Subject: crawler for weld radiography, about 60 sets a year

We radiograph girth welds on new pipelines, and hire equipment to other inspection crews. We need a battery-powered crawler that carries a panoramic X-ray generator through the pipe and exposes film wrapped round the outside of each weld.

The pipes have bores from 570 to 700 mm, with gentle field bends. A crew must be able to reset the crawler for another bore on site, with hand tools. The generator is rated at 200 kV and 3 mA. Its focal spot must lie within 10 mm of the pipe's axis and stop within 5 mm of the weld's plane. An operator outside the closed pipe sends the crawler on, back or into an exposure, up to 500 m from the pipe's mouth.

It should travel at about 15 m/min, climb a slope of 25 degrees and hold there without power. One charge should cover 500 m out and back, with ten exposures of two minutes. Things get left in pipes, so it must survive running into an obstacle at full speed.

Two people carry the set along the trench. It may weigh 110 kg in the pipe, but no single load may exceed 45 kg. A flat battery is exchanged on the spot, and charged in our store to the ventilation rules of EN 62485-2.

Sites are wet and muddy. The crawler must stop before standing water reaches its electrics. The generator will be knocked and set down hard. We also want a key switch, a stop button within reach at the tail, and a light and a sound that warn of each exposure.

Price matters, but so does a set that comes back from hire working. Think of the middle of the market. Processes and suppliers are your choice.

## Design

## What the slope and the bore ask

I aim for 100 kg in the pipe. On 25 degrees that takes 100 × 9.81 × sin 25° = 415 N, or 27 N·m on 130 mm wheels, plus rolling drag.

The second hard case is the obstacle. At 0.255 m/s, 100 kg carries 3.25 J. A nose spring of about 26 N/mm turns that into √(2 × 26,000 × 3.25) = 411 N, on top of what the tyres still push.

## Where the generator goes

The tube must lie on the pipe's axis, 260 mm above the treads in the smallest bore. Its flange is 222 mm across, so its underside would be at 149 mm. The battery's top is at 191 mm. The generator can't ride above the battery, and the carriage would also shade the beam. It therefore runs ahead as a second vehicle, between a hitch and a castor.

| Choice | Taken | Rejected | Why |
|---|---|---|---|
| Commands | 12 to 26 Hz field through the wall | Trailing cable | 500 m at 0.1 kg/m and friction 0.4 drags 196 N; the climb leaves about 30 N |
| Drive | Both axles, a motor each | One axle | One axle with half the driven weight needs friction of about 1.0; two need 0.52 |
| Second axle | Its own gearmotor | Chain from the first | The 178 mm battery fills the 180 mm tray |
| Battery | Lead-acid, low between the axles | Lithium | Lighter, but dearer, and it gives up the low weight that rights an unsteered crawler |
| Generator joint | Pitch and yaw link | Rigid bracket | Sags and bends would load the mast |

## Two driven axles

Each 100 W motor gives 0.64 N·m at 1,500 rpm. Through a 40:1 worm at 58% that is 14.8 N·m; I rate it at 14.5. Two axles push 2 × 14.5 / 0.065 = 446 N. A worm can't be trusted to lock, so each motor has a 1 N·m spring-applied brake, worth 40 N·m at its axle.

The rear axle has a spur differential inside a purpose-made gearbox. The front is one solid shaft through a bought hollow-shaft gearmotor, whose torque arm sees 14.5 / 0.12 = 121 N between rubber pads. That axle is simpler, but its tyres scrub in bends, which stays open.

All four wheels have a 6204 bearing and a lip seal. Each bearing housing locates in a ring bored after the tray is welded.

## Mast, hitch and nose

The receiver's coil must ride near the top of the pipe, below the operator's command unit. The mast slides in a fixed post and comes down 108 mm for the smallest bore. The hitch stays on the post's head, so the generator's weight never hangs on the clamp screws.

In a blow the motors push on, and their rotors add what they hold. The drive board keeps the push to the 446 N of rated torque, with more only for half a second at a start, to get the worms moving. A rotor of about 0.75 kg and 44 mm holds up to 2.24 J at 1,500 rpm, and the worms pass on 2 × 2.24 × 0.58 = 2.6 J. With the crawler's 3.25 J that makes 5.85 J, and on the level the castor sees 446 + √(446² + 2 × 26,000 × 5.85) = 1,155 N. The knuckle sees about 1,050 N, since the generator's own mass is ahead of it.

In a socket 41 mm high, the 20 × 2 mm post would bend over 167 mm: 1,050 × 167 / 787 mm³ = 223 MPa, above the yield of 304. The square socket is therefore 90 mm high and leaves 118 mm, which gives 157 MPa. Two gussets lead the moment down to the floor. With a strip of the end wall they see about 135 MPa at 5 mm; at 3 mm it would be 200.

The castor hangs on a hardened leaf, 60 × 5 mm: 1,155 × 234 / 250 mm³ = 1,081 MPa, about 85% of yield.

Clevis and leaf each bolt to a row of holes 13 mm apart. That is the whole bore adjustment at the generator.

## A gas vessel that gets knocked

The barrel holds insulating gas at 5 bar. Its 3 mm wall sees 0.5 × 87 / 3 = 15 MPa, and each of twenty M5 screws about 600 N. Flange face, sealing bore and threads are cut after welding.

A sprung ring guards each end. Four springs working from 71 to 162 N over 22 mm absorb 10 J. In service the bracket screws pull the rings' sleeves down solid on legs and end plate, so the running gear is bolted to the vessel.

## Making sixty a year

Folded sheet and machined bar need little tooling. Moulds, spinning formers and extrusion dies are kept to a few pieces.

| Pieces | Material | Process | What it asks of the shape |
|---|---|---|---|
| Tray, covers, rain hoods, battery cases | 304, 1 to 2 mm | Laser, brake, TIG | Bend radius of one thickness |
| Post, mast | 304 square tube | Saw, drill | Broached square seats |
| Hitch, knuckle | 304 | Mill | Reach from few sides |
| Bail clips | 304 | Investment casting | Even walls |
| Gearbox, bearing housings, rims | 6061 | Mill, turn | Mating bores cut in one setting |
| Differential case | Ductile iron | Turn, mill | Planets run in plain holes |
| Suns, planets | 42CrMo4 | Hob, harden | Necks for hob run-out |
| Nose leaf | 42CrMo4 | Laser, bend, harden | Bent while soft |
| Vessel | 6061 | Turn, TIG | Stock on sealing faces |
| Top cap, shroud | 3003 | Spin | Round cups |
| Receiver case, radiator | 6063 | Extrude | Constant section |
| Guard rings | S235 tube | Bend, weld | One radius |
| Tyres, grips | NR, EPDM | Mould | Simple parting |
| Command unit's ends | Acetal | Mill | Flat plates |

Motors, worm set, bearings, seals, castor, lock pin, battery blocks, controller, inverter, X-ray tube and transformer are bought.

## Power and cables

Ten 12 V, 10 Ah blocks give 120 V. Rubber runners lift the case 8 mm, and the cables between the bays run flat beneath it. The rear cover and the deck unplug at a connector each. The battery and generator leads have different contacts, so neither fits the other's socket.

## Assembly and service

1. Weld the tray, then bore the bearing rings.
2. Fit the electrics, gearbox and gearmotor.
3. Push in the shafts, add the wheels, then shim and tighten the gearbox's feet.
4. Close the covers and lower the battery in.
5. Bolt on the post and clamp the mast.
6. On site, screw the rear bracket to the standing generator, lay it down, pin it to the knuckle, add the nose bracket and plug in both leads.

A battery lifts out by four folding handles, and a second one is part of the set.

## Check against the brief

- **Bores 570 to 700 mm:** met, with spanner and hexagon key. The receiver clears the smallest by about 12 mm. Smaller pipes would need a shorter mast.
- **Field bends:** to be tested. If scrub steers the crawler up the wall, the front axle needs a differential.
- **Focal spot within 10 mm of the axis:** met in height, within about 7 mm, set by the 13 mm steps. Sideways it isn't shown: a castor 11 mm off the pipe's bottom swings the spot 11 × 493 / 742 = 7 mm, and √(7² + 7²) is already 10. The yaw pin may need a centring spring.
- **Within 5 mm of the weld:** to be tested. One encoder line is 0.1 mm; I expect about 2 mm. The spot lies about 560 mm ahead of the receiver, so the command unit is set back by that much.
- **Commands at 500 m:** to be tested through the thickest wall.
- **About 15 m/min:** met on a good charge. The tyres' shoulders touch the pipe, which gives 14.9 to 15.0. Where the crawler turns back, at 108 V under load, the 110 V motors get no more than 108 V, so it slows by at least 2%, and by more as the battery empties.
- **25 degrees, and holding:** to be tested. At 100 kg the climb leaves 31 N for rolling drag, and climbing and holding both need a friction of 0.52, which mud may not give. At the full 110 kg it would need 456 N, more than the rated 446, so weight must be watched. A slide could hit the crew: unless a pull test in mud shows grip to spare, a sprung arm must press on the pipe's roof, and both drives be rated for its weight and drag, which can't come out of the 31 N.
- **One charge:** to be tested. Exposures take 3.0 Ah, travel at rated current 2.6 and controls 0.5, from 10 Ah. The crawler turns back with three tenths left, and lead-acid gives less at high current.
- **Obstacle at full speed:** not met yet on steep descents or against anything over 120 mm tall, and otherwise to be tested on the level. There, tyres that slip near 500 N push on through the blow, so the castor sees 500 + √(500² + 411²) = 1,147 N; with full grip, the limited push and the rotors make it 1,155 N. Post and leaf stay below yield at both, the post at 157 of 206 MPa. Without the limit, full grip at peak torque could push 890 N, and the post would yield. The leaf has only about 15% to spare, and the rotors' share is reckoned from their size and weight, so both must be proved by running into a fixed stop. Down 25 degrees the crawler's weight adds its 415 N, and the castor would see 861 + √(861² + 2 × 26,000 × 5.85) = 1,884 N: 1,763 MPa in the leaf, far above yield. A tilt sensor must take the weight's pull off the drive's limit, so that the two together stay at 446 N and the castor at 1,155 N. Anything over 120 mm tall strikes the leaf's foot first, where the leaf gives about 100 N/mm. On the level that makes 446 + √(446² + 2 × 100,000 × 5.85) = 1,616 N at the foot and about 1,440 N at the knuckle, but the post yields at 206 × 787 / 118 = 1,374 N. The leaf therefore needs a bumper at axle height.
- **Mass:** to be weighed. I estimate 100 kg in the pipe, before the changes listed below, and 39 to 42 kg for the battery, the heaviest load.
- **Battery exchange:** met. It stands loose on its runners, with one plug to undo.
- **EN 62485-2:** met by the case. The store's own openings must be worked out, at 0.24 m³/h for each battery on charge. The case has 917 mm² low and again high, against 672 mm² on boost charge. In one end the two rows would be only 97 mm apart, so the lower row is in the front end and the upper one in the rear end.
- **Standing water:** missed on steep descents, otherwise to be tested. The probe hangs 9 mm below the tray. Down 25 degrees, water that touches it stands 7 + 800 × tan 25° = 380 mm above the treads at the generator's fan, whose middle is at 260 to 325 mm. A second probe must hang by the castor. The vents' open-cell filters hold back mud, but not driven rain, so each vent in the sides of cover and deck has a welded hood, open only at the bottom. Spray thrown up from the rim still meets only the filters. The deck has one vent a side, between tyre and screw ear. A vent in its front would have only 3.5 mm to the post's socket, so there is none. Its two hoods leave 1,500 mm² above the rim, where the fan's 15 m³/h go out at 2.8 m/s; the inverter's cooling must be tested with that.
- **Hard set-down:** not met yet. 10 J is a fall of only about 20 mm for 25 kg. A real drop exceeds it. The ring springs must be worked out and tested for a real set-down height, at a cost in length. Sideways, or with the brackets on, the rings don't spring; padding for such knocks must be worked out.
- **Key, stop, light and sound:** key and stop met, light and sound not yet. All four are fitted, but no lamp shows through steel, and the sounder may not be heard outside a closed pipe. A bought radiation alarm with lamp and horn must therefore join the set, and the crew stands it at the weld. The film takes at least 1 mGy in two minutes, or 30 mGy/h, which is 3,000 times an alarm level of 10 µGy/h. The alarm answers only once the beam is on, so the operator clears the weld before sending the command. To warn in time, the command unit needs a lamp and horn, and the beam a delay.
- **200 kV, 3 mA:** to be tested. The bought tube and 1 kW transformer cover the 600 W.
- **Price:** not costed.
- **Back from hire working:** not shown. Seals, worms and tyres need an endurance run in mud.

The crawler has no sensor for the pipe's end. It stops on a stall, or after a joint's length without a command. It could drive out onto someone first, so a feeler at each end must set the brakes where the wall stops. This need is missed: how far ahead of castor and tail the feelers must reach, in every bore, and how they keep working in mud and over weld roots, has to be worked out.

Not yet in the model that follows:

- Before release: end feelers, grip in mud, ring springs and padding, push limit on descents, leaf's bumper, castor's water probe, outside alarm and exposure warning.

design.py (build123d, millimetres) builds the pieces and their assembly, and ends with product, the parts list, where each made piece names the folder of its shop programs. Its other words: bodies: what moves as one, the first standing still; joins: how the copies of a body hold; joints: a tree, each at 0 in the pose drawn; stops: copies that meet at the end of a range; couples: gears, screws, belts and cables; rolls: how it runs on the floor; springs: their two ends; cables: drawn only; order: each copy with the way it comes from, and how far; show: about six seconds of the product at work; along: threaded on before the wire is fixed; beside: lies by the product; carries: the load of its use; yearly: how many are made in a year; spec: the ratings, loads, sizes and flows of such a product; drives: what moves each axis; tools: tool points with their payload; unit: two parts of one bought reducer or screw. Part 1 of 6:

FILE: design.py
"""Battery-powered X-ray pipeline crawler, laid out for carrying: carriage, command unit, generator with its two brackets, and second battery."""

import math
from functools import cache

from build123d import *


# ---------------------------------------------------------------- shop standards
EDGE, TIGHT = 0.5, 0.02  # lead-in on turned ends and bores; how far under size a seat for a dowel or an outer ring is
PITCH = {3: 0.5, 4: 0.7, 5: 0.8, 6: 1, 8: 1.25, 10: 1.5, 12: 1.75}
CLEAR = {3: 3.4, 4: 4.5, 5: 5.5, 6: 6.6, 8: 9, 12: 13.5}
SEAL_WIDTH, SHIM_T, PENNY = 7, 0.5, (6.4, 18, 1.6)  # lip seals; shim packs as drawn; the large M6 washer, ISO 7093
COUNTERBORE = {4: 8, 5: 10, 8: 15}
CLINCH = {3: (4.2, 6.3, 1.5), 4: (5.4, 7.9, 2)}  # self-clinching nuts, of the hardened kind for stainless sheet: hole, body, height
PANEL_THREAD, PANEL_HOLE = 16, 16.2  # M16 x 1 bush of GX16 sockets and 16 mm controls
SOCKET_FLANGE, SOCKET_PITCH, SOCKET_HOLE = 34, 26, 21  # power socket, M24 x 1.5


def ring(radius, count, start=0):
    """Places spaced evenly on a circle."""
    return [polar(radius, start + k * 360 / count) for k in range(count)]


def polar(radius, angle):
    return radius * math.cos(math.radians(angle)), radius * math.sin(math.radians(angle))


def corners(dx, dy, x=0, y=0):
    """The four corners of a hole pattern dx by dy."""
    return [(x + i * dx / 2, y + j * dy / 2) for i in (-1, 1) for j in (-1, 1)]


def steps(z, *sections):
    """One side of a turned outline from z upward; each section is (diameter, the z where it ends)."""
    points = []
    for diameter, end in sections:
        points += [(diameter / 2, z), (diameter / 2, end)]
        z = end
    return points


def turned(outside, inside=None, edge=EDGE):
    """The closed outline (r, z) of a turned piece, with a lead-in chamfer on each square outer corner."""
    points = outside + (inside or [(0, outside[0][1]), (0, outside[-1][1])])[::-1]
    outline = []
    for a, b, c in zip(points[-1:] + points, points, points[1:] + points[:1]):
        u, v = Vector(b[:2]) - Vector(a[:2]), Vector(c[:2]) - Vector(b[:2])
        if b[0] > 0 and u.normalized().cross(v.normalized()).Z > 0.999 and min(u.length, v.length) >= 2.4 * edge > 0:
            outline += [tuple(Vector(b) - u.normalized() * edge)[:2], tuple(Vector(b) + v.normalized() * edge)[:2]]
        else:
            outline.append(b)
    return outline


def shape(points, plane=Plane.XY):
    """A sketch through corners (x, y) or (x, y, radius)."""
    path = []
    for a, b, c in zip(points[-1:] + points, points, points[1:] + points[:1]):
        corner, radius = Vector(b[:2]), b[2] if len(b) > 2 else 0
        u, v = (Vector(a[:2]) - corner).normalized(), (Vector(c[:2]) - corner).normalized()
        half = math.radians(u.get_angle(v)) / 2
        back, crown = radius / math.tan(half), radius / math.sin(half) - radius
        path.append([corner + u * back, corner + (u + v).normalized() * crown, corner + v * back] if radius else [corner])
    edges = []
    for here, following in zip(path, path[1:] + path[:1]):
        if len(here) == 3:
            edges.append(Edge.make_three_point_arc(*here))
        if (following[0] - here[-1]).length > 1e-6:
            edges.append(Edge.make_line(here[-1], following[0]))
    face = Face(Wire(edges))
    return plane * (face if face.normal_at().Z > 0 else -face)


def beside(line, gap):
    """A polyline moved to its left."""
    ways = [(Vector(b) - Vector(a)).normalized() for a, b in zip(line, line[1:])]
    lefts = [Vector(-w.Y, w.X) for w in ways]
    return [tuple(Vector(p) + (a + b) * (gap / (1 + a.dot(b))))[:2] for p, a, b in zip(line, lefts[:1] + lefts, lefts + lefts[-1:])]


def folded(line, thickness, plane, radius=None):
    """The section of a folded sheet that lies to the left of a line; the inner bend radius is one thickness."""
    inner, other = radius or thickness, beside(line, thickness)
    turns = [(Vector(b) - Vector(a)).cross(Vector(c) - Vector(b)).Z > 0 for a, b, c in zip(line, line[1:], line[2:])]
    near = [(*p, inner + thickness * left) for p, left in zip(line[1:], turns)]
    far = [(*p, inner + thickness * (not left)) for p, left in zip(other[1:], turns)]
    return shape([line[0], *near, line[-1], other[-1], *far[::-1], other[0]], plane)


def tapped(size, depth):
    """A blind tapped hole, drilled three pitches deeper than its thread."""
    CounterBoreHole((size - PITCH[size]) / 2, size / 2, depth, depth + 3 * PITCH[size])


def under(z):
    """A work plane on a face that looks down; sketch y is the piece's -y."""
    return Plane((0, 0, z), (1, 0, 0), (0, 0, -1))


LOW = (Align.CENTER, Align.CENTER, Align.MIN)
HIGH = (Align.CENTER, Align.CENTER, Align.MAX)

# ---------------------------------------------------------------- chassis
BODY_LENGTH, TRAY_T, TRAY_WIDTH, TRAY_BOTTOM = 1180, 2, 184, 16
RIM, RIM_WIDTH, LIP = 114, 222, 15
BODY_END, WALL, FLOOR = BODY_LENGTH / 2, TRAY_WIDTH / 2, TRAY_BOTTOM + TRAY_T
REAR_AXLE, FRONT_AXLE, WHEEL_D = -355, 390, 130
AXLE_Z = WHEEL_D / 2
ARCH = (90, 100, 120)  # length of a wheel arch at the wall, at the rim's edge and at the lip's foot
NOSE_LENGTH, NOSE_WIDTH, NOSE_HOLE_X, NOSE_HOLE = 32, 156, 12, 8.5
DOUBLER = (26, 140, 5)  # under each nose plate, for the mast and the tow hook
DOUBLER_UNDER = RIM - TRAY_T - DOUBLER[2]
GUSSET_T, GUSSET_Y, GUSSET_TOE = 5, 16, 5  # two under the front nose lead the post's moment down to the floor
BAY_REAR, BAY_FRONT, BULKHEAD_TOP = -299, 327, 104  # the battery's bay leaves 5.6 over its screw heads, so that it lifts out 3 degrees askew
BAY_X = (BAY_REAR + BAY_FRONT) / 2
WAY_Y, WAY_WIDTH, WAY_HEIGHT = -53, 34, 9  # cable way under the battery: on the near side at the rear, on the far side at the front
DRAIN, DRAINS = 6, [(-578, -10), (BAY_REAR + 12, 0), (BAY_FRONT - 12, 0), (578, -20)]
RUNNER, RUNNER_Y = (610, 18, 8), 79  # rubber runners under the battery
HOUSING_D, HOUSING_FLANGE_D, HOUSING_PCD = 55, 78, 68
HOUSING_FLOAT = 0.6  # the wall clears a housing, whose spigot sits in the nut ring behind it
HOUSING_HOLES = ring(HOUSING_PCD / 2, 4, 45)
EAR_Y, EAR_WIDTH, EAR_NECK, EAR_T = 99, 16, 10, 4
COVER_EARS, DECK_EARS = (-568, -302), (333, 574)
PROBE_AT = (560, -50)
EAR_HOLES = [(x, side * EAR_Y) for x in COVER_EARS + DECK_EARS for side in (-1, 1)]

# ---------------------------------------------------------------- covers
COVER_T, COVER_WIDTH, COVER_SKIRT, COVER_END = 1.5, 176, 106, 586
COVER_TOP, COVER_FLAT, COVER_SHOULDER, DECK_TOP = 192, 108, 167, 153
COVER_LINE = [(COVER_WIDTH / 2, COVER_SKIRT), (COVER_WIDTH / 2, COVER_SHOULDER), (COVER_FLAT / 2, COVER_TOP),
              (-COVER_FLAT / 2, COVER_TOP), (-COVER_WIDTH / 2, COVER_SHOULDER), (-COVER_WIDTH / 2, COVER_SKIRT)]
HATCH_X, HATCH, HATCH_GAP = -366, (100, 92), 0.4
WELL, WELL_FLOOR, WELL_FLANGE, MAGNET_PITCH = (70, 100), 160.5, 25, 88  # control panel under the hatch
CONTROLS = {"key": (17, -28), "selector": (0, 30), "fuse": (-17, 2), "voltmeter": (15, 2), "timer": (-15, -28)}
HOOK_HOLE, HOOK_ROOM, HOOK_AT = 3, 8, (7 + HATCH_GAP - HATCH[0] / 2, HATCH[1] / 2 - HATCH_GAP - 7)  # a hook lifts the hatch; the ledge is open under its hole
WELL_DRAIN, WELL_DRAIN_AT = 4, (-22, 40)  # it drips on the gearbox, clear of its breather and of all terminals
SIDE_CONTROLS = {"stop": (-540, 136), "sounder": (-370, 146), "lamp": (-335, 146)}  # x, z on the far side; the stop is at the tail, in reach from the pipe's mouth
COVER_VENTS_AT = (-466, 140)  # x, z on the far side
NAME_PLATE_X, NAME_PLATE = -559, (40, 74, 0.8)
NAME_RIVETS = corners(NAME_PLATE[0] - 7, NAME_PLATE[1] - 7)
DECK_X, DECK_LENGTH = (BAY_FRONT + COVER_END) / 2, COVER_END - BAY_FRONT
VENT, VENT_PITCH, VENT_Z, VENT_X, VENTS = (24, 5), 9, 134, 40, 12  # a group in each side of the deck, between tyre and ear
RAIN_HOOD, HOOD_DROP = (110, 28, 12), 13  # length, height, depth; its open lower edge lies so far below the middle of the slots
VENT_FILTER = (VENTS * VENT_PITCH + 4, VENT[0] + 6, 4)  # a mat behind each group of slots
OUTLET_AT, INLET_AT, RECEIVER_SOCKET_AT = (478, 7), (486, 55), (478, -57)  # on the deck

# ---------------------------------------------------------------- electrics
BUFFER, PLATE_T = 15, 2
PLATE_TOP = FLOOR + BUFFER + PLATE_T
REAR_PLATE_X, REAR_PLATE = -496, (176, 168)
REAR_BUFFERS = corners(158, 118, REAR_PLATE_X, 13)
BOARD_AT, BOARD, BOARD_T, BOARD_RISE = (REAR_PLATE_X, -46), (168, 72), 1.6, 70
BOARD_HOLES = corners(158, 62)
PLC_AT, PLC, RAIL_LENGTH, RAIL_PITCH = (-518, -44), (90, 60, 49), 64, 40
CONVERTER_AT, CONVERTER, CONVERTER_PITCH = (REAR_PLATE_X, 32), (128, 60, 25), 120
CONTACTORS, CONTACTOR_PITCH = [(-447, -46), (429, 34)], 52
FRONT_PLATE_AT, FRONT_PLATE = (486, 34), (196, 70)
FRONT_BUFFERS = corners(180, 56, *FRONT_PLATE_AT)
INVERTER_AT, INVERTER, INVERTER_BASE, INVERTER_HOLES = (515, 35), (106, 62, 90), (130, 42, 3), corners(118, 28)
BAY_FAN_AT, BAY_FAN, BAY_FAN_HOLES = (INVERTER_AT[0], 70), (60, 15), corners(50, 50)  # x, z; it blows filtered air on the inverter's fins, and 15 m3/h take its 80 W with a rise of 16 K
BAY_FILTER, BAY_FILTER_MAT, BAY_FILTER_FLANGE = 7, (56, 5), 2
GRILLE = [(k * VENT_PITCH, round(2 * math.sqrt(28**2 - (k * VENT_PITCH) ** 2))) for k in range(-2, 3)]
PLATE_EARTHS, TRAY_EARTHS, COVER_EARTH = [(-434, 76), (398, 34)], [(-400, 73), (366, 12)], (-394, 140)
WAY_RUN, CLIPS_X = 284, (-160, 0, 160)  # the cables cross over within this reach of the bay's middle, under three clips
LOOM_SOCKET, LOOM_PLUG = (14, 44, 16), (13, 42, 18)  # the rear cover and the deck each unplug at a bulkhead
LOOM_SOCKETS = [(BAY_REAR - TRAY_T - LOOM_SOCKET[0] / 2, -63, 84), (BAY_FRONT + TRAY_T + LOOM_SOCKET[0] / 2, 13, 60)]

# ---------------------------------------------------------------- wheel stations; z runs outward from the middle of the tray
TYRE_IN, TYRE_WIDTH, RIM_D = 96, 36, 92
TYRE_OUT = TYRE_IN + TYRE_WIDTH
BEARING_IN, BEARING_OUT, SEAL_OUT, HUB_IN, HUB_BACK, HUB_FACE, HUB_OUT = 77, 91, 99.5, 103, 109, 116, 125
HOUSING_FACE, HOUSING_OUT, COLLAR_IN, SLEEVE_D = WALL + 8, 101.5, 68, 25
WEB_OUT, HUB_PILOT, WHEEL_PCD = 122, 42, 62
BIG_HOLES, SMALL_HOLES = ring(WHEEL_PCD / 2, 3), ring(WHEEL_PCD / 2, 3, 60)
TYRE_OUTLINE = [(RIM_D / 2, TYRE_IN + EDGE), (RIM_D / 2 - EDGE, TYRE_IN), (58, TYRE_IN, 2), (WHEEL_D / 2, TYRE_IN + 7, 6), (WHEEL_D / 2, TYRE_OUT - 13, 20), (57, TYRE_OUT, 2),
                (RIM_D / 2 - EDGE, TYRE_OUT), (RIM_D / 2, TYRE_OUT - EDGE)]
RIM_DISH = [(37, WEB_OUT), (38.5, TYRE_OUT, 6)]  # it flares out to the lip
RIM_OUTLINE = turned(steps(TYRE_IN, (RIM_D, TYRE_OUT)), steps(TYRE_IN, (82, HUB_FACE), (HUB_PILOT, WEB_OUT)) + RIM_DISH)
HUB_OUTLINE = turned(steps(HUB_IN, (32, HUB_BACK), (74, HUB_FACE), (HUB_PILOT - 0.06, WEB_OUT)) + [(19, HUB_OUT)], steps(HUB_IN, (20, HUB_OUT)))
HOUSING_OUTLINE = turned(steps(71, (HOUSING_D - 0.04, WALL), (HOUSING_FLANGE_D, HOUSING_FACE), (48, HOUSING_OUT)),
                         steps(71, (47 - TIGHT, BEARING_OUT), (40, SEAL_OUT), (28, HOUSING_OUT)))  # 6204 bearing and 25 x 40 x 7 seal
HOUSING_GROOVE = (49.5, BEARING_IN - 1.85, BEARING_IN)  # DIN 472 47
SLEEVE_OUTLINE = turned(steps(BEARING_OUT, (SLEEVE_D, HUB_IN)), steps(BEARING_OUT, (20, HUB_IN)))
NUT_RING_T = 6
SHAFT_D, HEX, HEX_PLAY, HEX_END, SHAFT_END, FRONT_END = 15, 13, 0.08, 18, HUB_OUT - 0.5, 114
HALF_SHAFT_OUTLINE = turned([(5.5, 1)] + steps(3, (SHAFT_D - 0.05, COLLAR_IN), (25, BEARING_IN), (20, BEARING_OUT), (19.97, SHAFT_END)))  # the cone leads the hexagon into its sun
GEARMOTOR_Y, GEARMOTOR_KEY, FRONT_KEY = -41, (32, 6), (10, 6)  # DIN 6885 A 6 x 6 x 32 in the gearmotor, B 6 x 6 x 10 in each front hub
FRONT_SHOULDER = 2 * GEARMOTOR_Y + BEARING_IN  # the gearmotor's hollow shaft is clamped between it and the near bearing
FRONT_KEYWAYS = [(GEARMOTOR_Y, GEARMOTOR_KEY[0])] + [(side * (FRONT_END - 4), 2 * FRONT_KEY[0]) for side in (-1, 1)]  # middle, length
FRONT_AXLE_OUTLINE = turned(steps(-FRONT_END, (19.97, -BEARING_OUT), (20, FRONT_SHOULDER), (25, BEARING_IN), (20, BEARING_OUT), (19.97, FRONT_END)))
HUB_KEY, HUB_KEY_Z, HUB_KEY_DEPTH, END_THREAD = (14, 6), 113, 3.5, 20  # DIN 6885 A 6 x 6 x 14
CUP_FLOOR = 118
AXLE_CUP_OUTLINE = turned(steps(FRONT_END + 0.5, (19.95, HUB_OUT), (32, HUB_OUT + 3)), steps(FRONT_END + 0.5, (8.5, CUP_FLOOR), (15, HUB_OUT + 3)))

# ---------------------------------------------------------------- differential; z runs along the axle
SUN_TEETH, PLANET_TEETH, DIFF_MODULE, BACKLASH = 26, 17, 1, 0.1
PLANET_R = DIFF_MODULE * (SUN_TEETH + PLANET_TEETH) / 2
PLANET_ANGLE = math.degrees(math.asin(DIFF_MODULE * PLANET_TEETH / 2 / PLANET_R))
PLANET_ANGLES = [PLANET_ANGLE, -PLANET_ANGLE, 180 + PLANET_ANGLE, 180 - PLANET_ANGLE]
PLANET_HOLES = [polar(PLANET_R, a) for a in PLANET_ANGLES]
SUN_TIP, PLANET_TIP = DIFF_MODULE * (SUN_TEETH + 2), DIFF_MODULE * (PLANET_TEETH + 2)
SUN_FROM, SUN_TO, SUN_MOUTH, PLANET_FROM, PLANET_PIN, PLAY = 5, 17, 15.6, -4.5, 8, 0.1
SUN_OUTLINE = turned(steps(PLAY, (20, SUN_FROM), (SUN_TIP, SUN_TO)), steps(PLAY, (HEX, SUN_TO)), 0)
PLANET_JOURNAL, PLANET_END = PLANET_PIN - 0.05, 24
PLANET_OUTLINE = turned(steps(-PLANET_END, (PLANET_JOURNAL, -SUN_TO), (12, PLANET_FROM), (PLANET_TIP, SUN_TO), (PLANET_JOURNAL, PLANET_END)), edge=0.3)
CASE_D, CASE_FACE, CASE_BACK, JOURNAL = 68, SUN_TO + PLAY, -26, 25.01
NEAR_BEARING, FAR_BEARING = -34, 48  # the 6805 bearings, 7 wide
WHEEL_FROM, WHEEL_TO, WHEEL_BORE = 26, 42, 28
CASE_OUTLINE = turned(steps(NEAR_BEARING, (JOURNAL, NEAR_BEARING + 7), (WHEEL_BORE, CASE_BACK), (CASE_D, CASE_FACE)),
                      steps(NEAR_BEARING, (SHAFT_D, -CASE_FACE), (SUN_TIP + 1, CASE_FACE)))
LID_OUTLINE = turned(steps(CASE_FACE, (CASE_D, 23), (56, WHEEL_FROM), (WHEEL_BORE - 0.04, FAR_BEARING), (JOURNAL, FAR_BEARING + 7)), steps(CASE_FACE, (SHAFT_D, FAR_BEARING + 7)))
CASE_BOLT_R, CASE_THREAD, DOWEL, DOWEL_DEPTH = 22, 12, 5, 12
CASE_BOLTS = [polar(CASE_BOLT_R, a + b) for a in (90, 270) for b in (-24, 24)]
CASE_DOWELS = ring(CASE_BOLT_R, 2, 90)

# ---------------------------------------------------------------- worm gear 40 : 1
# A matched set, whose hardened, ground worm lies along lines in the throat of its bronze wheel: 480 N on the teeth at 14.5 N m. Its teeth are left plain
WHEEL_TEETH, CENTRES, WORM_D, WORM_HALF, WORM_WHEEL_D = 40, 40, 19.5, 18, 64
WORM_Y, WORM_END, WORM_BACK_BEARING, WORM_FRONT_BEARING = (WHEEL_FROM + WHEEL_TO) / 2, -73, -45, 29
WORM_WHEEL_OUTLINE = turned(steps(WHEEL_FROM, (WORM_WHEEL_D, WHEEL_TO)), steps(WHEEL_FROM, (WHEEL_BORE, WHEEL_TO)))
MOTOR_SHAFT, MOTOR_KEY, MOTOR_KEY_Z, WORM_BORE_END, WORM_COLLAR, WORM_NECK = 11, (10, 4), -64, -49, -28, 15.8
WORM_OUTLINE = turned(steps(WORM_END, (19.95, WORM_BACK_BEARING - 1.3), (20.01, WORM_BACK_BEARING + 12), (24, WORM_COLLAR), (WORM_NECK, -WORM_HALF), (WORM_D, WORM_HALF),
                            (WORM_NECK, WORM_FRONT_BEARING), (12, WORM_FRONT_BEARING + 8)),
                      steps(WORM_END, (MOTOR_SHAFT, WORM_BORE_END)) + [(0, WORM_BORE_END), (0, WORM_FRONT_BEARING + 8)])
WORM_GROOVE = (19, WORM_BACK_BEARING - 1.3, WORM_BACK_BEARING)  # DIN 471 20
# Shims are chosen at assembly: the far one centres the wheel on the worm, the near one leaves 0.05 of end float beyond the bearings' own play, and the adapter's one
# just nips the worm's 6004. The worm's 6001 slides in its bore, against a wave washer
END_FLOAT, WAVE_WASHER = 0.05, (23, 27.6, 0.3, 1.4)  # bore, outside, sheet, working height
AXLE_SEAL, WORM_SEAL, SEAL_SEAT, SEAL_WAY = (15, 26), (20, 35), SEAL_WIDTH + 0.5, 18  # DIN 3760 A: shaft, seat
FOOT_SHIM = 1  # the box hangs on the half shafts while the gap under each foot is measured and filled, with 0.3 to 1.7 of shims
GEARBOX_X, GEARBOX_Y, GEARBOX_Z = (-48, 44), (-32, 66), (FLOOR + FOOT_SHIM - AXLE_Z, 66)  # about the axle
GEARBOX_STEP = (8, 46)  # y, z where the worm's hump begins
FAR_SHOULDER, NEAR_SHOULDER = FAR_BEARING + 7 + SHIM_T, NEAR_BEARING - END_FLOAT - SHIM_T
FAR_SEAL, NEAR_SEAL = FAR_SHOULDER + 1 + SEAL_SEAT, NEAR_SHOULDER - 1 - SEAL_SEAT  # where their backs stop
GEARBOX_BORES = [(70, FAR_BEARING), (37, FAR_SHOULDER), (30, FAR_SHOULDER + 1), (AXLE_SEAL[1], FAR_SEAL), (SEAL_WAY, GEARBOX_Y[1])]  # diameter, the y where it ends
WORM_BORES = [(42, WORM_BACK_BEARING + 12), (30, WORM_FRONT_BEARING - 2), (28 + TIGHT, WORM_FRONT_BEARING + 8 + WAVE_WASHER[3]), (20, WORM_FRONT_BEARING + 11)]
GEARBOX_FEET, FOOT_THREAD = corners(74, 58, -2, 19), 15
FLOOR_SCREWS = [(REAR_AXLE + x, y) for x, y in GEARBOX_FEET]
FILLER_AT, FILLER = (15, WORM_Y), 10  # M10 x 1 for the breather. 30 cm3 of polyglycol fluid grease fill two fifths of the room; cover and adapter are set on sealant
GEAR_COVER_HOLES, ADAPTER_HOLES, MOTOR_HOLES = ring(40, 4, 45), corners(38, 38), corners(58, 58)
GEAR_COVER_OUT, GEAR_COVER_BOSS, GEARBOX_THREAD, MOTOR_THREAD, ADAPTER_SPIGOT = GEARBOX_Y[0] - 6, (40, -45), 9, 12, WORM_BORES[0][0] - 0.06
GEAR_COVER_OUTLINE = turned(steps(GEAR_COVER_BOSS[1], (GEAR_COVER_BOSS[0], GEAR_COVER_OUT), (88, GEARBOX_Y[0]), (GEARBOX_BORES[0][0] - 0.05, NEAR_BEARING + 7)),
                            steps(GEAR_COVER_BOSS[1], (SEAL_WAY, NEAR_SEAL), (AXLE_SEAL[1], NEAR_SHOULDER - 1), (30, NEAR_SHOULDER), (37, NEAR_BEARING + 7)))
MOTOR_FLANGE, MOTOR_FACE, MOTOR_PILOT, ADAPTER_BORE, FLANGE_R = 70, -76, 40, 30, 6
ADAPTER_TIP, ADAPTER_SEAL = WORM_BACK_BEARING - SHIM_T, -55

# ---------------------------------------------------------------- gearmotor on the front axle
# It hangs on the axle, clear of the floor. Its torque arm lies between two rubber pads, which take 120 N at the rated torque and 330 N when the brake slips
GEARMOTOR_X, GEARMOTOR_Z, GEARMOTOR_WIDTH, GEARMOTOR_CENTRES, GEARMOTOR_SHAFT = (-40, 55), (-42, 57), 56, 30, 28  # about the axle
GEARMOTOR_SIDE, GEARMOTOR_HOLES, GEARMOTOR_THREAD = GEARMOTOR_Y + GEARMOTOR_WIDTH / 2, ring(27.5, 4, 45), 10  # M6 round the hollow shaft
ARM_T, ARM_AT, ARM_TAB, ARM_EYE, ARM_PILLAR, ARM_PAD = 4, (120, -38), 30, 14, (10, 25), (9.7, 20, 11)
ARM_UNDER, ARM_POST = FLOOR + (ARM_PILLAR[1] - ARM_T) / 2, (FRONT_AXLE + ARM_AT[0], ARM_AT[1])

# ---------------------------------------------------------------- battery
CASE, CASE_T, PAN_T, PAN_HEIGHT = (616, 178, 165), 1, 1.5, 30
PAN_PLAY = (0.4, 0.3)  # a side, to the hood's ends and sides
PAN = (CASE[0] - 2 * (CASE_T + PAN_PLAY[0]), CASE[1] - 2 * (CASE_T + PAN_PLAY[1]))
PAN_SCREW_Y, PAN_SCREW_Z = 66, 17
# Ten stock blocks of 12 V 10 Ah lie on their sides in two layers; every tab points at the next block's plastic case, never at steel
BLOCK, COLUMNS, BLOCKS, TAB, TAB_Y, TAB_PITCH = (111, 151, 65), 5, 10, (6, 6.3, 0.8), 61.5, 45
BLOCK_SPACER = (110, 80, 10)  # keeps room for the tabs between two columns
BLOCK_PITCH, BLOCK_TOP = BLOCK[0] + BLOCK_SPACER[2], PAN_T + 2 * BLOCK[2]
FOAM_T, TOP_PAD, SIDE_PAD, END_PAD = 25, (COLUMNS * BLOCK[0], 44), (590, 16), (110, 11.5)  # foam strips as cut; fitted, they are squeezed 17 to 34%
TOP_PAD_Y, LOW_PADS, HIGH_PADS = 25, 2 * PAN_T, 90
GAS_SLOTS, GAS_SLOTS_Z = 8, (47, 144)  # 910 mm2 low in the front end and as much high in the rear one; EN 62485-2 asks 670 on boost charge
BAIL_X, BAIL_Z, BAIL_WIRE, BAIL_SIZE, BAIL_R, BAIL_TIP, BAIL_OUT = 238, 141, 6, (102, 35), 9, 31, 3.7
# Each clip has a barrel for the bail's tip and a visor over its bend, which stops it square to the wall with 35 mm for the fingers
CLIP_X, CLIP_HALF, CLIP_T, CLIP_LEGS, CLIP_R, CLIP_WALL, VISOR = BAIL_SIZE[0] / 2 - BAIL_R, 12, 2, (19, 20), 3.2, 2.4, 7
BAIL_STOP = 90 + math.degrees(math.atan((CLIP_R - BAIL_WIRE / 2) / VISOR))
BAIL_PLATE, BAIL_PLATE_Z = (132, 42, 2), 139  # behind each bail; it keeps the wall at 120 MPa with 190 N on the bail
SOCKET_BOX, SOCKET_BOX_WALL, SOCKET_BOX_LENGTH, SOCKET_PLATE_T = 35, 1.5, 17, 3
SOCKET_BOX_AT, LEAD_HOLE = (64, 147), 16  # the lead turns outward from here, past the plug on the deck
GROMMET_AT = (SOCKET_BOX_AT[0], SOCKET_BOX_AT[1] + 2)
SPARE_AT, SPARE_POST_AT, SPARE_POST_ANGLE = (-180, 726), (-72, 745), 7

# ---------------------------------------------------------------- mast, hitch and receiver
POST, POST_WALL, POST_LENGTH = 20, 2, 163  # 157 MPa over its socket when the crawler runs into an obstacle on the level
POST_HEAD, POST_SCREWS = (POST, 21.5, 30), (20, 8)  # a solid head, welded on and dressed, gives the clamp screws 4 mm of thread
POST_SIGHT = 3  # a hole beside the upper screw shows that the mast is deep enough
STUD_FLANGE, STUD_PLUG, STUD_LENGTH = 3, 12, 17
STUD_OUTLINE = turned(steps(-STUD_LENGTH, (8, 0), (POST, STUD_FLANGE), (POST - 2 * POST_WALL - 0.2, STUD_FLANGE + STUD_PLUG)))
STUD_RELIEF = (6.2, -2.5, 0)
POST_SOCKET, POST_PLAY = (25, 90), 0.2  # welded on the nose: it takes the post's moment and keeps it from turning, and the stud only holds it down
MAST, MAST_WALL, MAST_FOOT, MAST_STEP, MAST_HOLES, INDEX_PIN, INDEX_HOLE = 15, 1.5, 240, 12, 26, 5, 5.1
MAST_HOLE_EDGE = 0.25  # each hole is broken for the hand, and leads the index pin in
MAST_X, MAST_Y, POST_TOP = BODY_END + NOSE_HOLE_X, (POST - MAST) / 2 - POST_WALL, RIM + STUD_FLANGE + POST_LENGTH + POST_HEAD[2]
HITCH_X, HITCH_WIDTH, HITCH_HEIGHT, HITCH_PLAY, FORK_X, FORK_WIDTH, FORK_R = (-16, 52), 28, 24, 0.3, 14, 16, 4.5
PIVOT_X, PIVOT_D, BUSH = 40, 12, (14, 15)  # the bush stands proud of the knuckle and bears on the fork
# The knuckle is a link of two axes: it pitches in the fork, and the generator yaws on a pin through its eye. For carrying it is folded back on the fork's root
KNUCKLE, KNUCKLE_R, KNUCKLE_EYE, EYE_BUSH = (32, 14, 12), 11, 24, 10
FORK_ROOT = PIVOT_X - FORK_X - FORK_R + math.sqrt(FORK_R**2 - (FORK_R - (FORK_WIDTH - KNUCKLE[1]) / 2) ** 2)
KNUCKLE_FOLD = 180 - math.degrees(math.atan2(HITCH_HEIGHT / 2, FORK_ROOT) + math.asin(KNUCKLE[2] / 2 / math.hypot(HITCH_HEIGHT / 2, FORK_ROOT)))
PIVOT_Z = POST_TOP + HITCH_HEIGHT / 2
RECEIVER_Z, RECEIVER, RECEIVER_WALL, RECEIVER_FLOOR, RECEIVER_RIB = 608, (68, 112, 44), 2, 3, (10, 6)
RECEIVER_PORTS = corners(58, 34)
RECEIVER_CAP, CAP_RECESS, CAP_R, CAP_ROUND, CAP_SINK, PORT_THREAD = (80, 50, 10), 2, 4, 2, 6.8, 9
RECEIVER_LINES, RECEIVER_LINE = (27, 16), (1, 0.4)  # fine grooves along roof and sides: x, z; width, depth
PICK_UP, PICK_UP_SCREWS = (50, 66, 2), corners(42, 56)  # four screws hold the coil's foot under the roof
PICK_UP_ROD, PICK_UP_BOSS = (14, 44), (7, 7)  # the winding on its ferrite rod lies along the pipe, as the command unit's does
RECEIVER_BOARD, RECEIVER_BOARD_Z = (63, 111), -10
RECEIVER_PANEL, PANEL_Z, POT_THREAD, LAMP_D = {"socket": 36, "lamp": 0, "pot": -36}, 3.5, 7, 5
RECEIVER_HOLES = {"socket": PANEL_HOLE, "lamp": LAMP_D + 0.1, "pot": POT_THREAD + 0.2}
CRADLE, CRADLE_T, CRADLE_PITCH = (72.6, 106, 17), 2, 70
CRADLE_TOP = RECEIVER_Z - RECEIVER[2] / 2
MAST_LENGTH = CRADLE_TOP - CRADLE_T - MAST_FOOT
MAST_FIRST_HOLE = (POST_TOP + HITCH_HEIGHT / 2 - MAST_FOOT) % MAST_STEP + MAST_STEP

# ---------------------------------------------------------------- command unit
COMMAND_AT, COMMAND_ANGLE = (-53, -4), -3
SHELL, SHELL_WALL, SHELL_Z, SHELL_SEAT = (152, 65, 75), 2, 52, 4
CHEEK_T, CHEEK_TOP, CHEEK_FOOT, CHEEK_HEIGHT, CHEEK_ARCH, CHEEK_RECESS = 20, 76, 94, 96, (62, 9), 6
CHEEK_X = SHELL[0] / 2 - SHELL_SEAT
CHEEK_ROUND = 2
FOOT, FOOT_HOLE, FOOT_Y, FOOT_Z = (10, 3), (4, 6), 36, 8  # rubber feet keep it on a sloping pipe
TIE_D, TIES = 8, corners(49, 59, 0, SHELL_Z)
CORE_D, CORE_HOLE, CORE_Z, CORE_SEAT = 10, 10.1, 33, 4
BOBBIN, BOBBIN_CHEEK, WINDING_D = 96, (36, 8), 30
COMMAND_BOARD, COMMAND_BOARD_X, COMMAND_BOARD_Z = (100, 44), 14, 54
COMMAND_BOARD_HOLES = corners(BOBBIN - BOBBIN_CHEEK[1], 24)
COMMAND_PANEL = {"meter": (0, 73), "key": (-11, 50), "charge": (14, 50)}
PANEL_WALL, NUT_POCKET, NUT_POCKETS = 3, 26, [*COMMAND_PANEL.values(), (1, 58)]  # behind the controls
BOSS_D, BOSS_LENGTH, BOSS_PITCH, BOSS_Z, PACK, PACK_SEAT = 50, 42, 34, 52, (38, 19, 50), 11
BOSS_THREAD, PACK_HOLE = 12, 8
BOSS_OUTLINE = [(0, 0), (BOSS_D / 2, 0), (BOSS_D / 2, BOSS_LENGTH - 2), (BOSS_D / 2 - 2, BOSS_LENGTH), (0, BOSS_LENGTH)]
HANDLE_Z, HANDLE_LENGTH, HANDLE_D, HANDLE_WAIST, GRIP_LENGTH, HANDLE_PITCH, HANDLE_POST_D = 140, 152, 22, 16, 100, 120, 14
HANDLE_SEAT, HANDLE_THREAD, DRIVER_HOLE = 8, 12, 11  # the posts' spot faces lie below the handle's axis
HANDLE_OUTLINE = turned(steps(-HANDLE_LENGTH / 2, (HANDLE_D, HANDLE_LENGTH / 2)), edge=1.5)
HANDLE_POST_LENGTH = HANDLE_Z - HANDLE_SEAT - SHELL_Z - SHELL[2] / 2
HANDLE_POST_OUTLINE = turned(steps(0, (HANDLE_POST_D - 0.1, HANDLE_POST_LENGTH)), steps(0, (CLEAR[5], HANDLE_POST_LENGTH)), 0.3)
TIE_OUTLINE = turned(steps(-SHELL[0] / 2, (TIE_D, SHELL[0] / 2)), edge=0.3)
CORE_OUTLINE = turned(steps(-SHELL[0] / 2 - CORE_SEAT + 0.2, (CORE_D, SHELL[0] / 2 + CORE_SEAT - 0.2)))

# ---------------------------------------------------------------- generator; z runs up from the floor
GENERATOR_AT = (824, -28)
BARREL_D, BARREL_WALL, BARREL_FROM, BARREL_TO = 180, 3, 206, 590
FLANGE_D, FLANGE_FROM, FLANGE_TO, LID_TOP, BOLT_R, BOLTS = 222, 586, 598, 610, 102, 20
BORE_D, LID_UNDER, ANODE_UNDER, ANODE_FLOOR = BARREL_D - 2 * BARREL_WALL, 590, 158, 174
TUBE_PLAY, SEAL_LEAD_IN, LEAD_IN_ANGLE = 1.5, 2.5, 30  # the barrel is raw tube; a cone leads the O-ring into the flange
FLANGE_OUTLINE = turned(steps(FLANGE_FROM, (FLANGE_D, FLANGE_TO)), steps(FLANGE_FROM, (BARREL_D + TUBE_PLAY, BARREL_TO), (BORE_D, FLANGE_TO - SEAL_LEAD_IN))
                        + [(BORE_D / 2 + SEAL_LEAD_IN * math.tan(math.radians(LEAD_IN_ANGLE)), FLANGE_TO)])  # face, bore and holes are cut after welding
END_PLATE_OUTLINE = turned(steps(LID_UNDER, (BORE_D - 0.1, FLANGE_TO), (FLANGE_D, LID_TOP)))
END_PLATE_GROOVE = (169.3, 592, 596)  # O-ring 168 x 3
TUBE_BOLTS, FEED_AT, STEM_D, STEM_END, FOCUS = ring(30, 4, 40), polar(55, -95), 46, 91, 235
SKIRT_BORE, SKIRT_TOP = 164, BARREL_FROM + 3  # the anode plate's thick skirt carries the legs, and ends under the beam
ANODE_PLATE_OUTLINE = turned([(78, ANODE_UNDER), (BARREL_D / 2, ANODE_UNDER + 10), (BARREL_D / 2, BARREL_FROM)] + steps(BARREL_FROM, (BORE_D - TUBE_PLAY, SKIRT_TOP)),
                             steps(ANODE_UNDER, (STEM_D + 2, ANODE_FLOOR), (SKIRT_BORE, SKIRT_TOP)))
GAUGE_AT, VALVE_AT, TUBE_SOCKET_AT, GAUGE_SEAT = (8, 54), (6, 12), (50, 0), 4
GAUGE_THREAD, GAUGE_PITCH, GAUGE_RECESS, VALVE_THREAD = 9.73, 0.907, 20, 8  # G1/8, M8
LID_THREADS, FAN_THREAD = {3: 7, 4: 9, 6: 12}, 14  # depths of the blind threads
CAP_WINDOWS = [(GAUGE_AT, 40), (VALVE_AT, 20), (TUBE_SOCKET_AT, 36)]
CAP_POSTS, CAP_POST_LENGTH = ring(68, 3, 60), 30
RISER_D, RISER, RISER_GLAND = 46, 22, (25.2, 1.2)  # lifts the socket so that a hand can turn the plug's ring; an O-ring 22 x 1.5 at each face
RISER_OUTLINE = turned(steps(0, (RISER_D, RISER)), steps(0, RISER_GLAND, (SOCKET_HOLE, RISER - RISER_GLAND[1]), (RISER_GLAND[0], RISER)), 0.3)
TRANSFORMER_HOLES = corners(28, 148)
BAND_D, BAND_BORE, BAND_T, SPUN_T, SPUN_R = 172, 156, 12, 1.5, 4.5
CAP_D, SHROUD_D, SHROUD_TOP, FAN_Z, FAN, FAN_OPENING = 170, 176, 131, 34, (120, 25), 116
CAP_TOP = LID_TOP + CAP_POST_LENGTH + SPUN_T
FAN_HOLES, GUARD_D, GUARD_SLOTS = corners(105, 105), 162, (22, 32, 42, 52)
# Stem and fins take the anode's 600 W at half duty with a rise of about 60 K; the gap lets the whole fan blow
RADIATOR_D, RADIATOR_HUB, FINS, FIN_T, FAN_GAP = 164, 66, 28, 4, 10
RADIATOR_FROM = FAN_Z + FAN[1] + FAN_GAP
SUPPORT_Z, SUPPORT_T, SUPPORT_D, NECK_D = 350, 6, 160, 56  # a soft trim round it takes up the barrel's errors
LINER_FROM, LINER_TO, LINER_T, DUCT, DUCT_ANGLE = 275, 575, 1.5, (3, 10), -45  # earthed lead from the beam's edge up; the control cable runs behind a fold in it
GUARD_TUBE, GUARD_WALL, GUARD_SIDE, GUARD_R, GUARD_GAP = 20, 2, 244, 72, 0.4
GRIP_D, GRIP_BORE, RING_GRIP_LENGTH, GRIP_RIBS, STUD_GROOVE = 25, GUARD_TUBE + 0.2, 92, 12, 1.6
LUG_T, LUG_WIDTH, LUG_HOLE, SPRING_ROOM, SPRING_WASHER = 6, 24, 16, 64, (13, 20, 2)
SPRING_LENGTH, SPRING_D, SPRING_WIRE, SPRING_FREE, SPRING_COILS = SPRING_ROOM - SPRING_WASHER[2], 18, 2.2, 79, 12.5
LOW_RING, TOP_RING = GRIP_D / 2, LID_TOP + SPRING_ROOM + LUG_T / 2
LEG_D, LEG_FROM, LEG_KNEE, KNEE_ANGLE, LEG_THREAD = 16, LOW_RING + LUG_T / 2 + SPRING_ROOM, 188, 25, 13
LEG_MITRE, KNEE_LENGTH = (90 - KNEE_ANGLE) / 2, (BOLT_R - BARREL_D / 2) / math.cos(math.radians(KNEE_ANGLE))
POST_ANGLES = [45, 135, 225, 315]
# Inside each spring a sleeve slides on a stem, guided over 31 mm or more; sizes run from the lug's outer face. The lug only lies under the sleeve's collar,
# with 1.75 of play a side, so a ring finds its own place and can tip 6 degrees to a knock on one side. It has 22 mm and takes 10 J
GUARD_TRAVEL, SPRING_SEAT, SLIDE_PLAY = 22, -LUG_T - SPRING_ROOM, 0.2
SLEEVE_SHANK, SLEEVE_COLLAR, SLEEVE_HEAD, SLEEVE_TIP = 12.5, (20, 2), (16, 7), SPRING_SEAT + GUARD_TRAVEL
GUARD_STEM, SLEEVE_LIP, STEM_TOP, STEM_STUD, STEM_THREAD, STEM_SLOT = (8, 10), SLEEVE_TIP + 5, SLEEVE_HEAD[1] - GUARD_TRAVEL - 2, 11, 26.5, 2
GUARD_SLEEVE_OUTLINE = turned(steps(SLEEVE_TIP, (SLEEVE_SHANK, 0), SLEEVE_COLLAR, SLEEVE_HEAD),
                              steps(SLEEVE_TIP, (GUARD_STEM[0] + SLIDE_PLAY, SLEEVE_LIP), (GUARD_STEM[1] + SLIDE_PLAY, SLEEVE_HEAD[1])), 0.3)
GUARD_STEM_OUTLINE = turned(steps(SPRING_SEAT - STEM_STUD, (6, SPRING_SEAT), (GUARD_STEM[0], SLEEVE_LIP), (GUARD_STEM[1], STEM_TOP)), edge=0.3)
STEM_RELIEF = (4.6, SPRING_SEAT - 2, SPRING_SEAT)

# ---------------------------------------------------------------- the generator's brackets; x is up in service, and z points away from the generator
# A yoke stands on the four sleeves at each end. Its screws go into the stems and draw the sleeves down on legs and end plate: in service the guards are locked,
# and the running gear is bolted to the generator's body. The rear yoke has a clevis for the knuckle, the front one a castor on a leaf spring.
YOKE_T, YOKE_SPINE, YOKE_BEAM, YOKE_STEP, YOKE_HOLES, YOKE_POSTS = 15, 50, 24, 13, 12, ring(BOLT_R, 4, POST_ANGLES[0])
YOKE_FOOT, YOKE_FOOT_BORE, FOOT_SPIGOT, YOKE_SCREW, RETAINER, SCREW_FLOAT = 12, 7, 10, 55, (5.96, 10, 0.5), 7  # a screw is captive in its foot, and gives 7 mm until it is started
FOOT_RECESS = (RETAINER[1] + 0.5, SCREW_FLOAT + 1 - YOKE_FOOT)  # it ends in the drill's point
YOKE_FOOT_OUTLINE = turned(steps(-YOKE_FOOT, (SLEEVE_HEAD[0], 0), (FOOT_SPIGOT + 0.04, YOKE_T - 1)),
                           steps(-YOKE_FOOT, FOOT_RECESS) + steps(FOOT_RECESS[1] + 0.6, (YOKE_FOOT_BORE, YOKE_T - 1)), 0.3)
# Clevis and leaf are each screwed to a row of M8 holes. As drawn, the tube lies 260 over the wheels' treads, for the 570 mm pipe, and the castor is level with them.
# For the 700 mm pipe the clevis goes five holes lower. The castor runs in the pipe's very bottom: two holes lower in 570, seven in 700.
DROP, BRACKET_PITCH = 62, 4 * YOKE_STEP
YOKE_ROW, BRACKET_HOLES = [(DROP + BRACKET_PITCH / 2 - k * YOKE_STEP, 0) for k in range(YOKE_HOLES)], [(side * BRACKET_PITCH / 2, 0) for side in (-1, 1)]
CLEVIS_FOOT, CLEVIS_T, CLEVIS_JAWS, CLEVIS_GAP, CLEVIS_EYE, CLEVIS_END, CLEVIS_THROAT = (72, 10), 15, 29.6, KNUCKLE[2] + 0.8, 36, 8, 12
LOCK_PIN, LOCK_PIN_HOLE, LOCK_PIN_TIP, LOCK_PIN_COLLAR, LOCK_PIN_HANDLE = (8, 30), 8.1, 8, (12, 2.5), (40, 15, 15)  # ball lock pin: diameter, grip
LOCK_BALL, BALL_OUT = 3, 0.75  # its balls stand out until the button is pressed
# The leaf gives 26 N/mm at the castor's axle. Running into an obstacle on the level puts 1155 N on it: 1080 MPa, 85% of its yield
LEAF_T, LEAF_WIDTH, LEAF_R, LEAF_BLOCK = 5, 60, 10, (76, 12)
CASTOR_WHEEL, CASTOR_HEIGHT, CASTOR_TRAIL, CASTOR_HEAD, CASTOR_STEM, CASTOR_Z = (100, 32), 128, 36, (50, 5), (12, 25), 35
LEAF_Z, LEAF_FOOT = YOKE_T + LEAF_BLOCK[1], DROP - PIVOT_Z + CASTOR_HEIGHT
NOSE_BRACKET_AT, REAR_BRACKET_AT = (-130, 912), (75, 912)

# ================================================================ chassis
def make_tray():
    half = [(WALL, TRAY_BOTTOM), (WALL, RIM - TRAY_T), (RIM_WIDTH / 2 - TRAY_T, RIM - TRAY_T), (RIM_WIDTH / 2 - TRAY_T, RIM - LIP)]
    at_wall, at_edge, at_foot = (length / 2 for length in ARCH)
    with BuildPart() as tray:
        extrude(folded([(-y, z) for y, z in half[::-1]] + half, TRAY_T, Plane.YZ), BODY_END, both=True)
        for axle in (REAR_AXLE, FRONT_AXLE):
            for side in (-1, 1):  # wheel arch through rim and lip
                arch = [(at_wall, WALL + TRAY_T + 1), (at_edge, RIM_WIDTH / 2 - 2 * TRAY_T), (at_edge, RIM_WIDTH)]
                extrude(shape([(axle + x, side * y) for x, y in arch] + [(axle - x, side * y) for x, y in arch[::-1]]), RIM, mode=Mode.SUBTRACT)
                lip = [(at_edge, RIM - 2 * TRAY_T), (at_foot, RIM - LIP)]
                extrude(shape([(axle + x, z) for x, z in lip] + [(axle - x, z) for x, z in lip[::-1]], Plane.XZ.offset(side * RIM_WIDTH / 2)), 2 * TRAY_T, both=True, mode=Mode.SUBTRACT)
            with BuildSketch(Plane.XZ):
                with Locations((axle, AXLE_Z)):
                    Circle(HOUSING_D / 2 + HOUSING_FLOAT)
                    with Locations(*HOUSING_HOLES):
                        Circle(CLEAR[6] / 2)
            extrude(amount=WALL + 1, both=True, mode=Mode.SUBTRACT)
        with BuildSketch():  # holes in the floor
            with Locations(*FLOOR_SCREWS, ARM_POST):
                Circle(CLEAR[6] / 2)
            with Locations(*DRAINS):
                Circle(DRAIN / 2)
            with Locations(*REAR_BUFFERS, *FRONT_BUFFERS):
                Circle(CLEAR[4] / 2)
            with Locations(PROBE_AT):
                Circle(PANEL_HOLE / 2)
        extrude(amount=FLOOR, mode=Mode.SUBTRACT)
        with BuildSketch(Plane.XZ.offset(-WALL)):  # the bay fan's inlet in the far wall
            with Locations(BAY_FAN_AT):
                for x, length in GRILLE:
                    with Locations((x, 0)):
                        SlotOverall(length, VENT[1], rotation=90)
                with Locations(*BAY_FAN_HOLES):
                    Circle(CLEAR[5] / 2)
        extrude(amount=TRAY_T, mode=Mode.SUBTRACT)
        with Locations(*[(x, y, RIM) for x, y in EAR_HOLES]):
            Hole(CLINCH[4][0] / 2, TRAY_T)
    return tray.part


def tray_inside(top):
    inner = WALL - TRAY_T
    return [(-inner, FLOOR, TRAY_T), (inner, FLOOR, TRAY_T), (inner, top), (-inner, top)]


@cache
def make_end_wall():
    with BuildPart() as wall:
        extrude(shape(tray_inside(RIM)), TRAY_T)
    return wall.part


@cache
def make_bulkhead():
    with BuildPart() as bulkhead:
        extrude(shape(tray_inside(BULKHEAD_TOP)), TRAY_T)
        with BuildSketch():
            with Locations((WAY_Y, FLOOR)):
                RectangleRounded(WAY_WIDTH, 2 * WAY_HEIGHT, 3)
        extrude(amount=TRAY_T, mode=Mode.SUBTRACT)
    return bulkhead.part


@cache
def make_nose_plate():
    bend, relief = 2 * TRAY_T, 0.5
    inset = bend * math.hypot(NOSE_LENGTH, (RIM_WIDTH - NOSE_WIDTH) / 2) / NOSE_LENGTH
    slope = (RIM_WIDTH - NOSE_WIDTH) / 2 / NOSE_LENGTH
    root, tip = RIM_WIDTH / 2 - inset, RIM_WIDTH / 2 - inset - slope * (NOSE_LENGTH - bend)
    top = [(0, -root), (NOSE_LENGTH - bend, -tip), (NOSE_LENGTH - bend, tip), (0, root)]
    lip = [(bend, -LIP), (bend, 0, bend), (0, 0), (0, -TRAY_T), (TRAY_T, -TRAY_T, TRAY_T), (TRAY_T, -LIP)]
    with BuildPart() as nose:
        extrude(shape(top), -TRAY_T)
        for a, b in zip(top, top[1:]):  # a lip along each outer edge
            way = Vector(a) - Vector(b)
            extrude(shape(lip, Plane(Vector(b), (-way.Y, way.X, 0), way).offset(relief)), way.length - 2 * relief)
        with Locations((NOSE_HOLE_X, 0)):
            Hole(NOSE_HOLE / 2)
    return nose.part


@cache
def make_nose_doubler():
    length, width, thickness = DOUBLER
    with BuildPart() as doubler:
        extrude(shape([(0, -width / 2), (length, -width / 2, 5), (length, width / 2, 5), (0, width / 2)]), thickness)
        with Locations((NOSE_HOLE_X, 0)):
            Hole(NOSE_HOLE / 2)
    return doubler.part


@cache
def make_nose_gusset():
    with BuildPart() as gusset:
        extrude(shape([(0, FLOOR), (GUSSET_TOE, FLOOR), (DOUBLER[0], DOUBLER_UNDER - GUSSET_TOE), (DOUBLER[0], DOUBLER_UNDER), (0, DOUBLER_UNDER)]), GUSSET_T)
    return gusset.part


@cache
def make_runner():
    with BuildPart() as runner:
        Box(*RUNNER, align=LOW)
    return runner.part


# ================================================================ covers
def open_tray(length, width, height, thickness):
    """Adds a sheet with four sides folded down and its corners open, its top at z = 0."""
    bend = 2 * thickness
    extrude(folded([(width / 2, -height), (width / 2, 0), (-width / 2, 0), (-width / 2, -height)], thickness, Plane.YZ), length / 2 - bend, both=True)
    extrude(folded([(length / 2, -height), (length / 2, 0), (-length / 2, 0), (-length / 2, -height)], thickness, Plane.XZ), width / 2 - bend, both=True)


def open_box(length, width, height, thickness):
    """Adds the same with its corners shut; the long sides lap the ends."""
    bend, gap = 2 * thickness, 0.2
    open_tray(length, width, height, thickness)
    with Locations((0, 0, -bend)):
        with GridLocations(1, width - thickness, 1, 2):
            Box(length, thickness, height - bend, align=HIGH)
        with GridLocations(length - thickness, 1, 2, 1):
            Box(thickness, width - 2 * thickness - 2 * gap, height - bend, align=HIGH)


def make_rear_cover():
    with BuildPart() as cover:
        extrude(folded(COVER_LINE, COVER_T, Plane.YZ.offset(-COVER_END)), COVER_END + BAY_REAR)
        with BuildSketch(Plane.XY.offset(COVER_TOP)):
            with Locations((HATCH_X, 0)):
                RectangleRounded(*HATCH, 1.5)
            with Locations(*[(NAME_PLATE_X + x, y) for x, y in NAME_RIVETS]):
                Circle(2.1 / 2)
        extrude(amount=-COVER_T, mode=Mode.SUBTRACT)
        with Locations(Plane.XZ.offset(-COVER_WIDTH / 2)):
            with Locations(*SIDE_CONTROLS.values()):
                Hole(PANEL_HOLE / 2, COVER_T)
        with BuildSketch(Plane.XZ.offset(-COVER_WIDTH / 2)):  # vents for the motor
            with Locations(COVER_VENTS_AT):
                with GridLocations(VENT_PITCH, 1, VENTS, 1):
                    SlotOverall(*VENT, rotation=90)
        extrude(amount=COVER_T, mode=Mode.SUBTRACT)
    return cover.part


@cache
def make_cover_end():
    inside = beside(COVER_LINE, COVER_T)
    with BuildPart() as end:
        extrude(shape([inside[0], *[(*p, COVER_T) for p in inside[1:-1]], inside[-1]]), COVER_T)
    return end.part


@cache
def make_ear():
    with BuildPart() as ear:
        with BuildSketch():
            Circle(EAR_WIDTH / 2)
            Rectangle(EAR_NECK, EAR_Y - COVER_WIDTH / 2, align=(Align.CENTER, Align.MAX))
            Circle(CLEAR[4] / 2, mode=Mode.SUBTRACT)
        extrude(amount=EAR_T)
    return ear.part


def make_control_panel():
    ledge, inner, outer = COVER_TOP - 2 * COVER_T, WELL[0] / 2, WELL[0] / 2 + WELL_FLANGE
    line = [(-outer, ledge), (-inner, ledge), (-inner, WELL_FLOOR), (inner, WELL_FLOOR), (inner, ledge), (outer, ledge)]
    with BuildPart() as panel:
        extrude(folded(line, COVER_T, Plane.XZ), WELL[1] / 2, both=True)
        with Locations(*CONTROLS.values()):
            Hole(PANEL_HOLE / 2, COVER_TOP)
        with GridLocations(MAGNET_PITCH, 1, 2, 1):
            Hole(6.1 / 2, COVER_TOP)
        with Locations(HOOK_AT):
            Hole(HOOK_ROOM / 2, COVER_TOP)
        with Locations(WELL_DRAIN_AT):
            Hole(WELL_DRAIN / 2, COVER_TOP)
    return panel.part
